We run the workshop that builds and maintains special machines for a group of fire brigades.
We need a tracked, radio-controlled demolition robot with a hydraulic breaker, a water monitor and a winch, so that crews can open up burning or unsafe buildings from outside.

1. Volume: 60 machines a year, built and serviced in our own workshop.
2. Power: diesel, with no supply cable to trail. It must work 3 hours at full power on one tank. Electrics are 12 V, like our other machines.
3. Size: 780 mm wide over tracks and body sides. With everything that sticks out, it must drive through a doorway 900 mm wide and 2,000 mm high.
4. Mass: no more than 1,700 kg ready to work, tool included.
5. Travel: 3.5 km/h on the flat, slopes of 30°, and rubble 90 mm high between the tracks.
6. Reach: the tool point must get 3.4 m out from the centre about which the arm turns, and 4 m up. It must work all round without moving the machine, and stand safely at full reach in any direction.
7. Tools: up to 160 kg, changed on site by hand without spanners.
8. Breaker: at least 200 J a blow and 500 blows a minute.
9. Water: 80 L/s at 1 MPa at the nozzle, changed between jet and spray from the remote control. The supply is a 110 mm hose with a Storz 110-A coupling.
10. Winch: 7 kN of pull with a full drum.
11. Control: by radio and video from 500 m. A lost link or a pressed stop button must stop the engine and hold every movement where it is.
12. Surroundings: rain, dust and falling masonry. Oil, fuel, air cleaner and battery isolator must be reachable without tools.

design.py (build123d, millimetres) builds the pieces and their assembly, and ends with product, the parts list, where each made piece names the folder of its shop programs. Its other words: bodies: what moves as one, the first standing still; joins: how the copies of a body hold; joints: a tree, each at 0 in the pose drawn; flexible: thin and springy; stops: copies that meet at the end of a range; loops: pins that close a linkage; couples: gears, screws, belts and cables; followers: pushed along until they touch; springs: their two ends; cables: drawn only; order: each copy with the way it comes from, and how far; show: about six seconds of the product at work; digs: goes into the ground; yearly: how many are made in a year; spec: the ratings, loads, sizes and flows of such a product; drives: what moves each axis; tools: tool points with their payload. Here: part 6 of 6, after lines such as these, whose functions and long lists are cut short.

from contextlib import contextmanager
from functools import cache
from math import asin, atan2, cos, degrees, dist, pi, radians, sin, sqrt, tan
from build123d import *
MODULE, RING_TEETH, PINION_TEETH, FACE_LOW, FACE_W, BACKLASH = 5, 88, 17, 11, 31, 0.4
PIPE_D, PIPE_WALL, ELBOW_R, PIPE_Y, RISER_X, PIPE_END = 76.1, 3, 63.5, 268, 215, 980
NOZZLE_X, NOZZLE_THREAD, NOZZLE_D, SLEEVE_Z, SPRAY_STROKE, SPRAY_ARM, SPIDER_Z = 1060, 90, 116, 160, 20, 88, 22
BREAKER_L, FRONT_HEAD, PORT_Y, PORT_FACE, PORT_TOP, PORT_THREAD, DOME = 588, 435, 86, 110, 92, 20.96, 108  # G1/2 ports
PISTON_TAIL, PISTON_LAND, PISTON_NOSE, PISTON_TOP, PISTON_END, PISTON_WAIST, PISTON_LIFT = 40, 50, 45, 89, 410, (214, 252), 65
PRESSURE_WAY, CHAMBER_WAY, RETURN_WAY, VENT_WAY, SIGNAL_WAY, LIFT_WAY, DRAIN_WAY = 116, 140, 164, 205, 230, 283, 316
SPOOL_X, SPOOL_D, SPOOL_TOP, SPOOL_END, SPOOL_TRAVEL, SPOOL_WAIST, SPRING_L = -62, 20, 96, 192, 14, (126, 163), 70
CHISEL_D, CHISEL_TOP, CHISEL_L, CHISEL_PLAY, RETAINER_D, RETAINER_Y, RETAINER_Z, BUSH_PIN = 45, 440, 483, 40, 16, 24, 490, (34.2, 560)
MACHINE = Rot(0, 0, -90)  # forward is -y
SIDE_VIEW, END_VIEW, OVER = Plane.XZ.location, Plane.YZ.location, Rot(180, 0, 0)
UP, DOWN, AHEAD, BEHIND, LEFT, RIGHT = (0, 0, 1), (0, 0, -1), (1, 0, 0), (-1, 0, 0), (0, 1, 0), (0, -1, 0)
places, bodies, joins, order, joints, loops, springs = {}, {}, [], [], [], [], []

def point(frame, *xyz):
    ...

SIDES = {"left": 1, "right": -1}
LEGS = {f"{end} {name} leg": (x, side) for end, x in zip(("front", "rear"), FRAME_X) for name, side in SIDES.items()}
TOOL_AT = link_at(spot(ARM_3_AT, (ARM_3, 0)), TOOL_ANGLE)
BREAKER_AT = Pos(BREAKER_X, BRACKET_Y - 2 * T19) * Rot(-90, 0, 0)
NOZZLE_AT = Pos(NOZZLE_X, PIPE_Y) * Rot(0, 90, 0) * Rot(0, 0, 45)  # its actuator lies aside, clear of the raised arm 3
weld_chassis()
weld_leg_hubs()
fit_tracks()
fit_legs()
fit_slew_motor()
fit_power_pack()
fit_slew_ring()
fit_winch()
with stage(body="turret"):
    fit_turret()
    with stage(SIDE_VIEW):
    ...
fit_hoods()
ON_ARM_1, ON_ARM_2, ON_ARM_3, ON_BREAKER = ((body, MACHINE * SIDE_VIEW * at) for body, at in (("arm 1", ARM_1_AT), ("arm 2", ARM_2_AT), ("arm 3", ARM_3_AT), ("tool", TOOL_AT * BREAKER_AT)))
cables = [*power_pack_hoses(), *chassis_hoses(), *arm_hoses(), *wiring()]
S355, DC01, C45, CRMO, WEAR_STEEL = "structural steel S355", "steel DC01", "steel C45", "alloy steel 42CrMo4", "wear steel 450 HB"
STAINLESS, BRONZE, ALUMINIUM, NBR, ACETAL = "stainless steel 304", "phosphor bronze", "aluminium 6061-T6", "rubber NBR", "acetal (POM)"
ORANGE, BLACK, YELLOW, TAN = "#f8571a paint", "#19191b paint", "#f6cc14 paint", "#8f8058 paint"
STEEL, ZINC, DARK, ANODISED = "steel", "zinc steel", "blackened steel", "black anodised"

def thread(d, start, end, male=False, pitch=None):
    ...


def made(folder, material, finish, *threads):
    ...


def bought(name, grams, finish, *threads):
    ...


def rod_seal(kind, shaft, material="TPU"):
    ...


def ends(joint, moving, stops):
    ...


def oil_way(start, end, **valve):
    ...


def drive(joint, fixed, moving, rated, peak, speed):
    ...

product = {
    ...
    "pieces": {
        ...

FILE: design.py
        "Coupler pin": made("coupler_pin", CRMO, ZINC),
        "Linch pin": bought("linch pin DIN 11023 8x42 with spring ring", 22, ZINC),
        "Linch ring": bought("linch pin DIN 11023 8x42 with spring ring", 9, ZINC),
        "Bracket plate": made("bracket_plate", S355, BLACK),
        "Breaker top plate": made("breaker_top_plate", S355, YELLOW),
        "Breaker body": made("breaker_body", "ductile iron", YELLOW),
        "Diaphragm support": made("diaphragm_support", CRMO, STEEL),
        "Diaphragm": {**bought("moulded accumulator diaphragm 96 with bead and steel button, for hydraulic breakers", 60, "black rubber"), "material": NBR},
        "Accumulator cover": made("accumulator_cover", CRMO, YELLOW),
        "Back head": made("back_head", CRMO, STEEL),
        "Seal retainer": made("seal_retainer", BRONZE, "bronze"),
        "Lower seal retainer": made("lower_seal_retainer", BRONZE, "bronze"),
        "Liner": made("liner", CRMO, STEEL),
        "Piston": made("piston", CRMO, STEEL),
        "Upper piston seal": rod_seal("polyurethane U-cup", PISTON_TAIL),
        "Upper step seal": rod_seal("step seal of PTFE on NBR", PISTON_TAIL, NBR),
        "Gas seal": rod_seal("gas lip seal", PISTON_TAIL, NBR),
        "Lower piston seal": rod_seal("polyurethane U-cup", PISTON_NOSE),
        "Lower step seal": rod_seal("step seal of PTFE on NBR", PISTON_NOSE, NBR),
        "Piston wiper": rod_seal("polyurethane dust wiper", PISTON_NOSE),
        "Chisel wiper": rod_seal("polyurethane dust wiper", CHISEL_D),
        "Stack seal": {"bought": "ORING 70x3.5", "material": NBR},
        "Stop seal": {"bought": "ORING 16x2.5", "material": NBR},
        "Spool": made("spool", CRMO, STEEL),
        "Spool spring": made("spool_spring", "spring steel", STEEL),
        "Spool stop": made("spool_stop", CRMO, STEEL),
        "Oil plug": bought("screw plug DIN 908 M16x1.5 with sealing ring, 40 MPa", 24, DARK, thread(16, (0, 0, 0), (0, 0, -12), male=True, pitch=1.5)),
        "Expander plug": bought("ball expander sealing plug 16, 35 MPa", 18, STEEL),
        "Hose fitting": bought("angled swivel hose fitting G1/2 with ferrule", 220, ZINC, thread(PORT_THREAD, (0, 0, 0), (0, 0, -12), male=True, pitch=1.814)),
        "Gas valve": bought("nitrogen charging valve M10", 25, "brass", thread(10, (0, 0, 0), (0, 0, -10), male=True)),
        "Upper tool bush": made("upper_tool_bush", CRMO, STEEL),
        "Lower tool bush": made("lower_tool_bush", CRMO, "blackened steel"),
        "Chisel": bought("hardened moil point 45 x 483 for hydraulic breakers", 5400, DARK),
        "Retainer": made("retainer", CRMO, STEEL),
        "Lock pin": bought("spring pin ISO 8752 10x90", 35, "blackened steel"),
        "Keeper screw": {"bought": "ISO10642 M8x20"},
        "Keeper bolt": {"bought": "ISO4017 M8x20"},
        "Head screw": {"bought": "ISO4762 M20x50"},
        "Cover screw": {"bought": "ISO7380 M6x10"},
        "Button screw M6x12": {"bought": "ISO7380 M6x12"},
        "Button screw M8x12": {"bought": "ISO7380 M8x12"},
        "Board screw": {"bought": "ISO7045 M3x6"},
        "Baffle screw": {"bought": "ISO4762 M8x25", "material": STAINLESS, "finish": "stainless steel"},
        "Cap screw M5x16": {"bought": "ISO4762 M5x16"},
        "Cap screw M6x12": {"bought": "ISO4762 M6x12"},
        "Cap screw M6x35": {"bought": "ISO4762 M6x35"},
        "Cap screw M8x16": {"bought": "ISO4762 M8x16"},
        "Cap screw M8x25": {"bought": "ISO4762 M8x25"},
        "Cap screw M8x40": {"bought": "ISO4762 M8x40"},
        "Cap screw M8x45": {"bought": "ISO4762 M8x45"},
        "Cap screw M10x20": {"bought": "ISO4762 M10x20"},
        "Cap screw M10x30": {"bought": "ISO4762 M10x30"},
        "Cap screw M12x30": {"bought": "ISO4762 M12x30"},
        "Cap screw M12x45": {"bought": "ISO4762 M12x45"},
        "Bolt M12x30": {"bought": "ISO4017 M12x30"},
        "Bolt M16x60": {"bought": "ISO4017 M16x60"},
        "Nut M8": {"bought": "ISO7040 M8", "finish": "blackened steel"},
        "Nut M16": {"bought": "ISO7040 M16"},
    },
    "bodies": bodies,
    "joins": joins,  # welds are MAG fillets, and TIG on the stainless pieces; screws in tapped holes are set with thread locker, but not the star knobs, which are undone by hand; the filler neck is set with sealant
    "joints": joints,
    "loops": loops,
    "springs": springs,
    "couples": [
        {"follows": "slew pinion", "drive": "slew", "ratio": -RING_TEETH / PINION_TEETH, "between": ["Slew pinion-1", "Slew gear ring-1"]},
        *[{"follows": f"{name} idler", "drive": f"{name} track", "between": [f"Idler wheel-{k}", f"Sprocket-{k}"], "belt": f"Track-{k}"} for k, name in enumerate(SIDES, 1)],
        *[{"follows": f"{name} roller {n}", "drive": f"{name} track", "between": [f"Roller-{3 * k + n - 3}", f"Sprocket-{k}"], "belt": f"Track-{k}"} for k, name in enumerate(SIDES, 1) for n in (1, 2, 3)],
    ],
    # The guards lie on the legs by their weight
    "followers": [{"joint": f"{leg} guard", "between": [f"Leg guard-{k}", f"Leg side-{2 * k}"], "toward": -1} for k, leg in enumerate(LEGS, 1)],
    "stops": [
        *ends("chisel", "Chisel-1", {0: "Retainer-1", CHISEL_PLAY: "Upper tool bush-1"}),
        *ends("spool", "Spool-1", {0: "Breaker body-1", SPOOL_TRAVEL: "Spool stop-1"}),
        *ends("piston", "Piston-1", {0: "Lower seal retainer-1", PISTON_LIFT: "Seal retainer-1"}),
    ],
    # Cylinders at 21 MPa, in the sense that lifts the load: rated at the short levers of their work, peak at the longest
    "drives": [
        *[drive(f"{name} track", f"Travel motor-{k}", f"Travel hub-{k}", 900, 1100, 427) for k, name in enumerate(SIDES, 1)],
        *[drive(leg, f"Leg barrel-{k}", f"Leg rod-{k}", 4900, 9300, 24) for k, leg in enumerate(LEGS, 1)],
        drive("slew", "Slew motor-1", "Slew shaft-1", 2400, 3000, 36),
        drive("arm 1", "Arm 1 barrel-1", "Arm 1 rod-1", 12500, 23400, 20),
        drive("arm 2", "Arm 2 barrel-1", "Arm 2 rod-1", 14000, 20000, 20),
        drive("arm 3", "Arm 3 barrel-1", "Arm 3 rod-1", 11400, 18000, 25),
        drive("tilt", "Tilt barrel-1", "Tilt rod-1", 3700, 7400, 40),
        drive("winch", "Winch-1", "Winch drum-1", 300, 330, 180),
        drive("spray", "Spray actuator-1", "Spray rod-1", 500, 750, 10),
    ],
    "tools": [{"on": "Chisel-1", "at": point(MACHINE * SIDE_VIEW * TOOL_AT * BREAKER_AT, 0, 0, -CHISEL_TOP - CHISEL_L), "payload_kg": 160}],  # the rated tool mass, of which the drawn breaker is itself the most part
    "digs": ["Chisel-1"],
    "cables": cables,
    "order": order,
    "show": [
        {"move": {"rear right leg": 70, "left track": 180, "right track": 180, "slew": 15, "tilt": 25}, "seconds": 0.9},
        {"move": {"rear right leg": 0, "left track": 360, "right track": 360, "slew": 35, "arm 1": 8, "arm 2": 10, "arm 3": 25, "tilt": 80}, "seconds": 0.9},
        {"move": {"rear left leg": 70, "slew": 10, "arm 1": -15, "arm 2": 25, "tilt": 40, "spray": SPRAY_STROKE}, "seconds": 0.9},
        {"move": {"rear left leg": 0, "slew": -20, "arm 1": -52, "arm 2": 33, "arm 3": 11.5, "tilt": 8.5, "spray": 0}, "seconds": 1.2},
        *[{"move": {"piston": lift, "spool": spool, "chisel": push}, "seconds": 0.15} for _ in range(4) for lift, spool, push in ((PISTON_LIFT - 2, SPOOL_TRAVEL, CHISEL_PLAY), (0, 0, 0))],
        {"move": {"slew": 0, "arm 1": 0, "arm 2": 0, "arm 3": 0, "tilt": 0}, "seconds": 1.5},
    ],
    "spec": {
        "grams": 1490000,
        "volts": 12,
        "loads": [{"on": "Breaker body-1", "newtons": 5300, "way": UP}],  # about the feed force that lifts the front feet
        "flows": [
            {"of": "water", "bar": 10, "in": point(ON_ARM_2[1], RISER_X, PIPE_Y - 2 * ELBOW_R, -155), "out": point(ON_ARM_2[1] * NOZZLE_AT, 0, 38, 248)},
            oil_way((0, PORT_Y, -PORT_TOP - 10), (21, 21, -LIFT_WAY)),
            oil_way((0, PORT_Y, -PORT_TOP - 10), (0, 24, -CHAMBER_WAY), open={"spool": SPOOL_TRAVEL}, shut={"spool": 0}),
            oil_way((0, 24, -CHAMBER_WAY), (0, -PORT_Y, -PORT_TOP - 10), open={"spool": 0}, shut={"spool": SPOOL_TRAVEL}),
        ],
    },
}
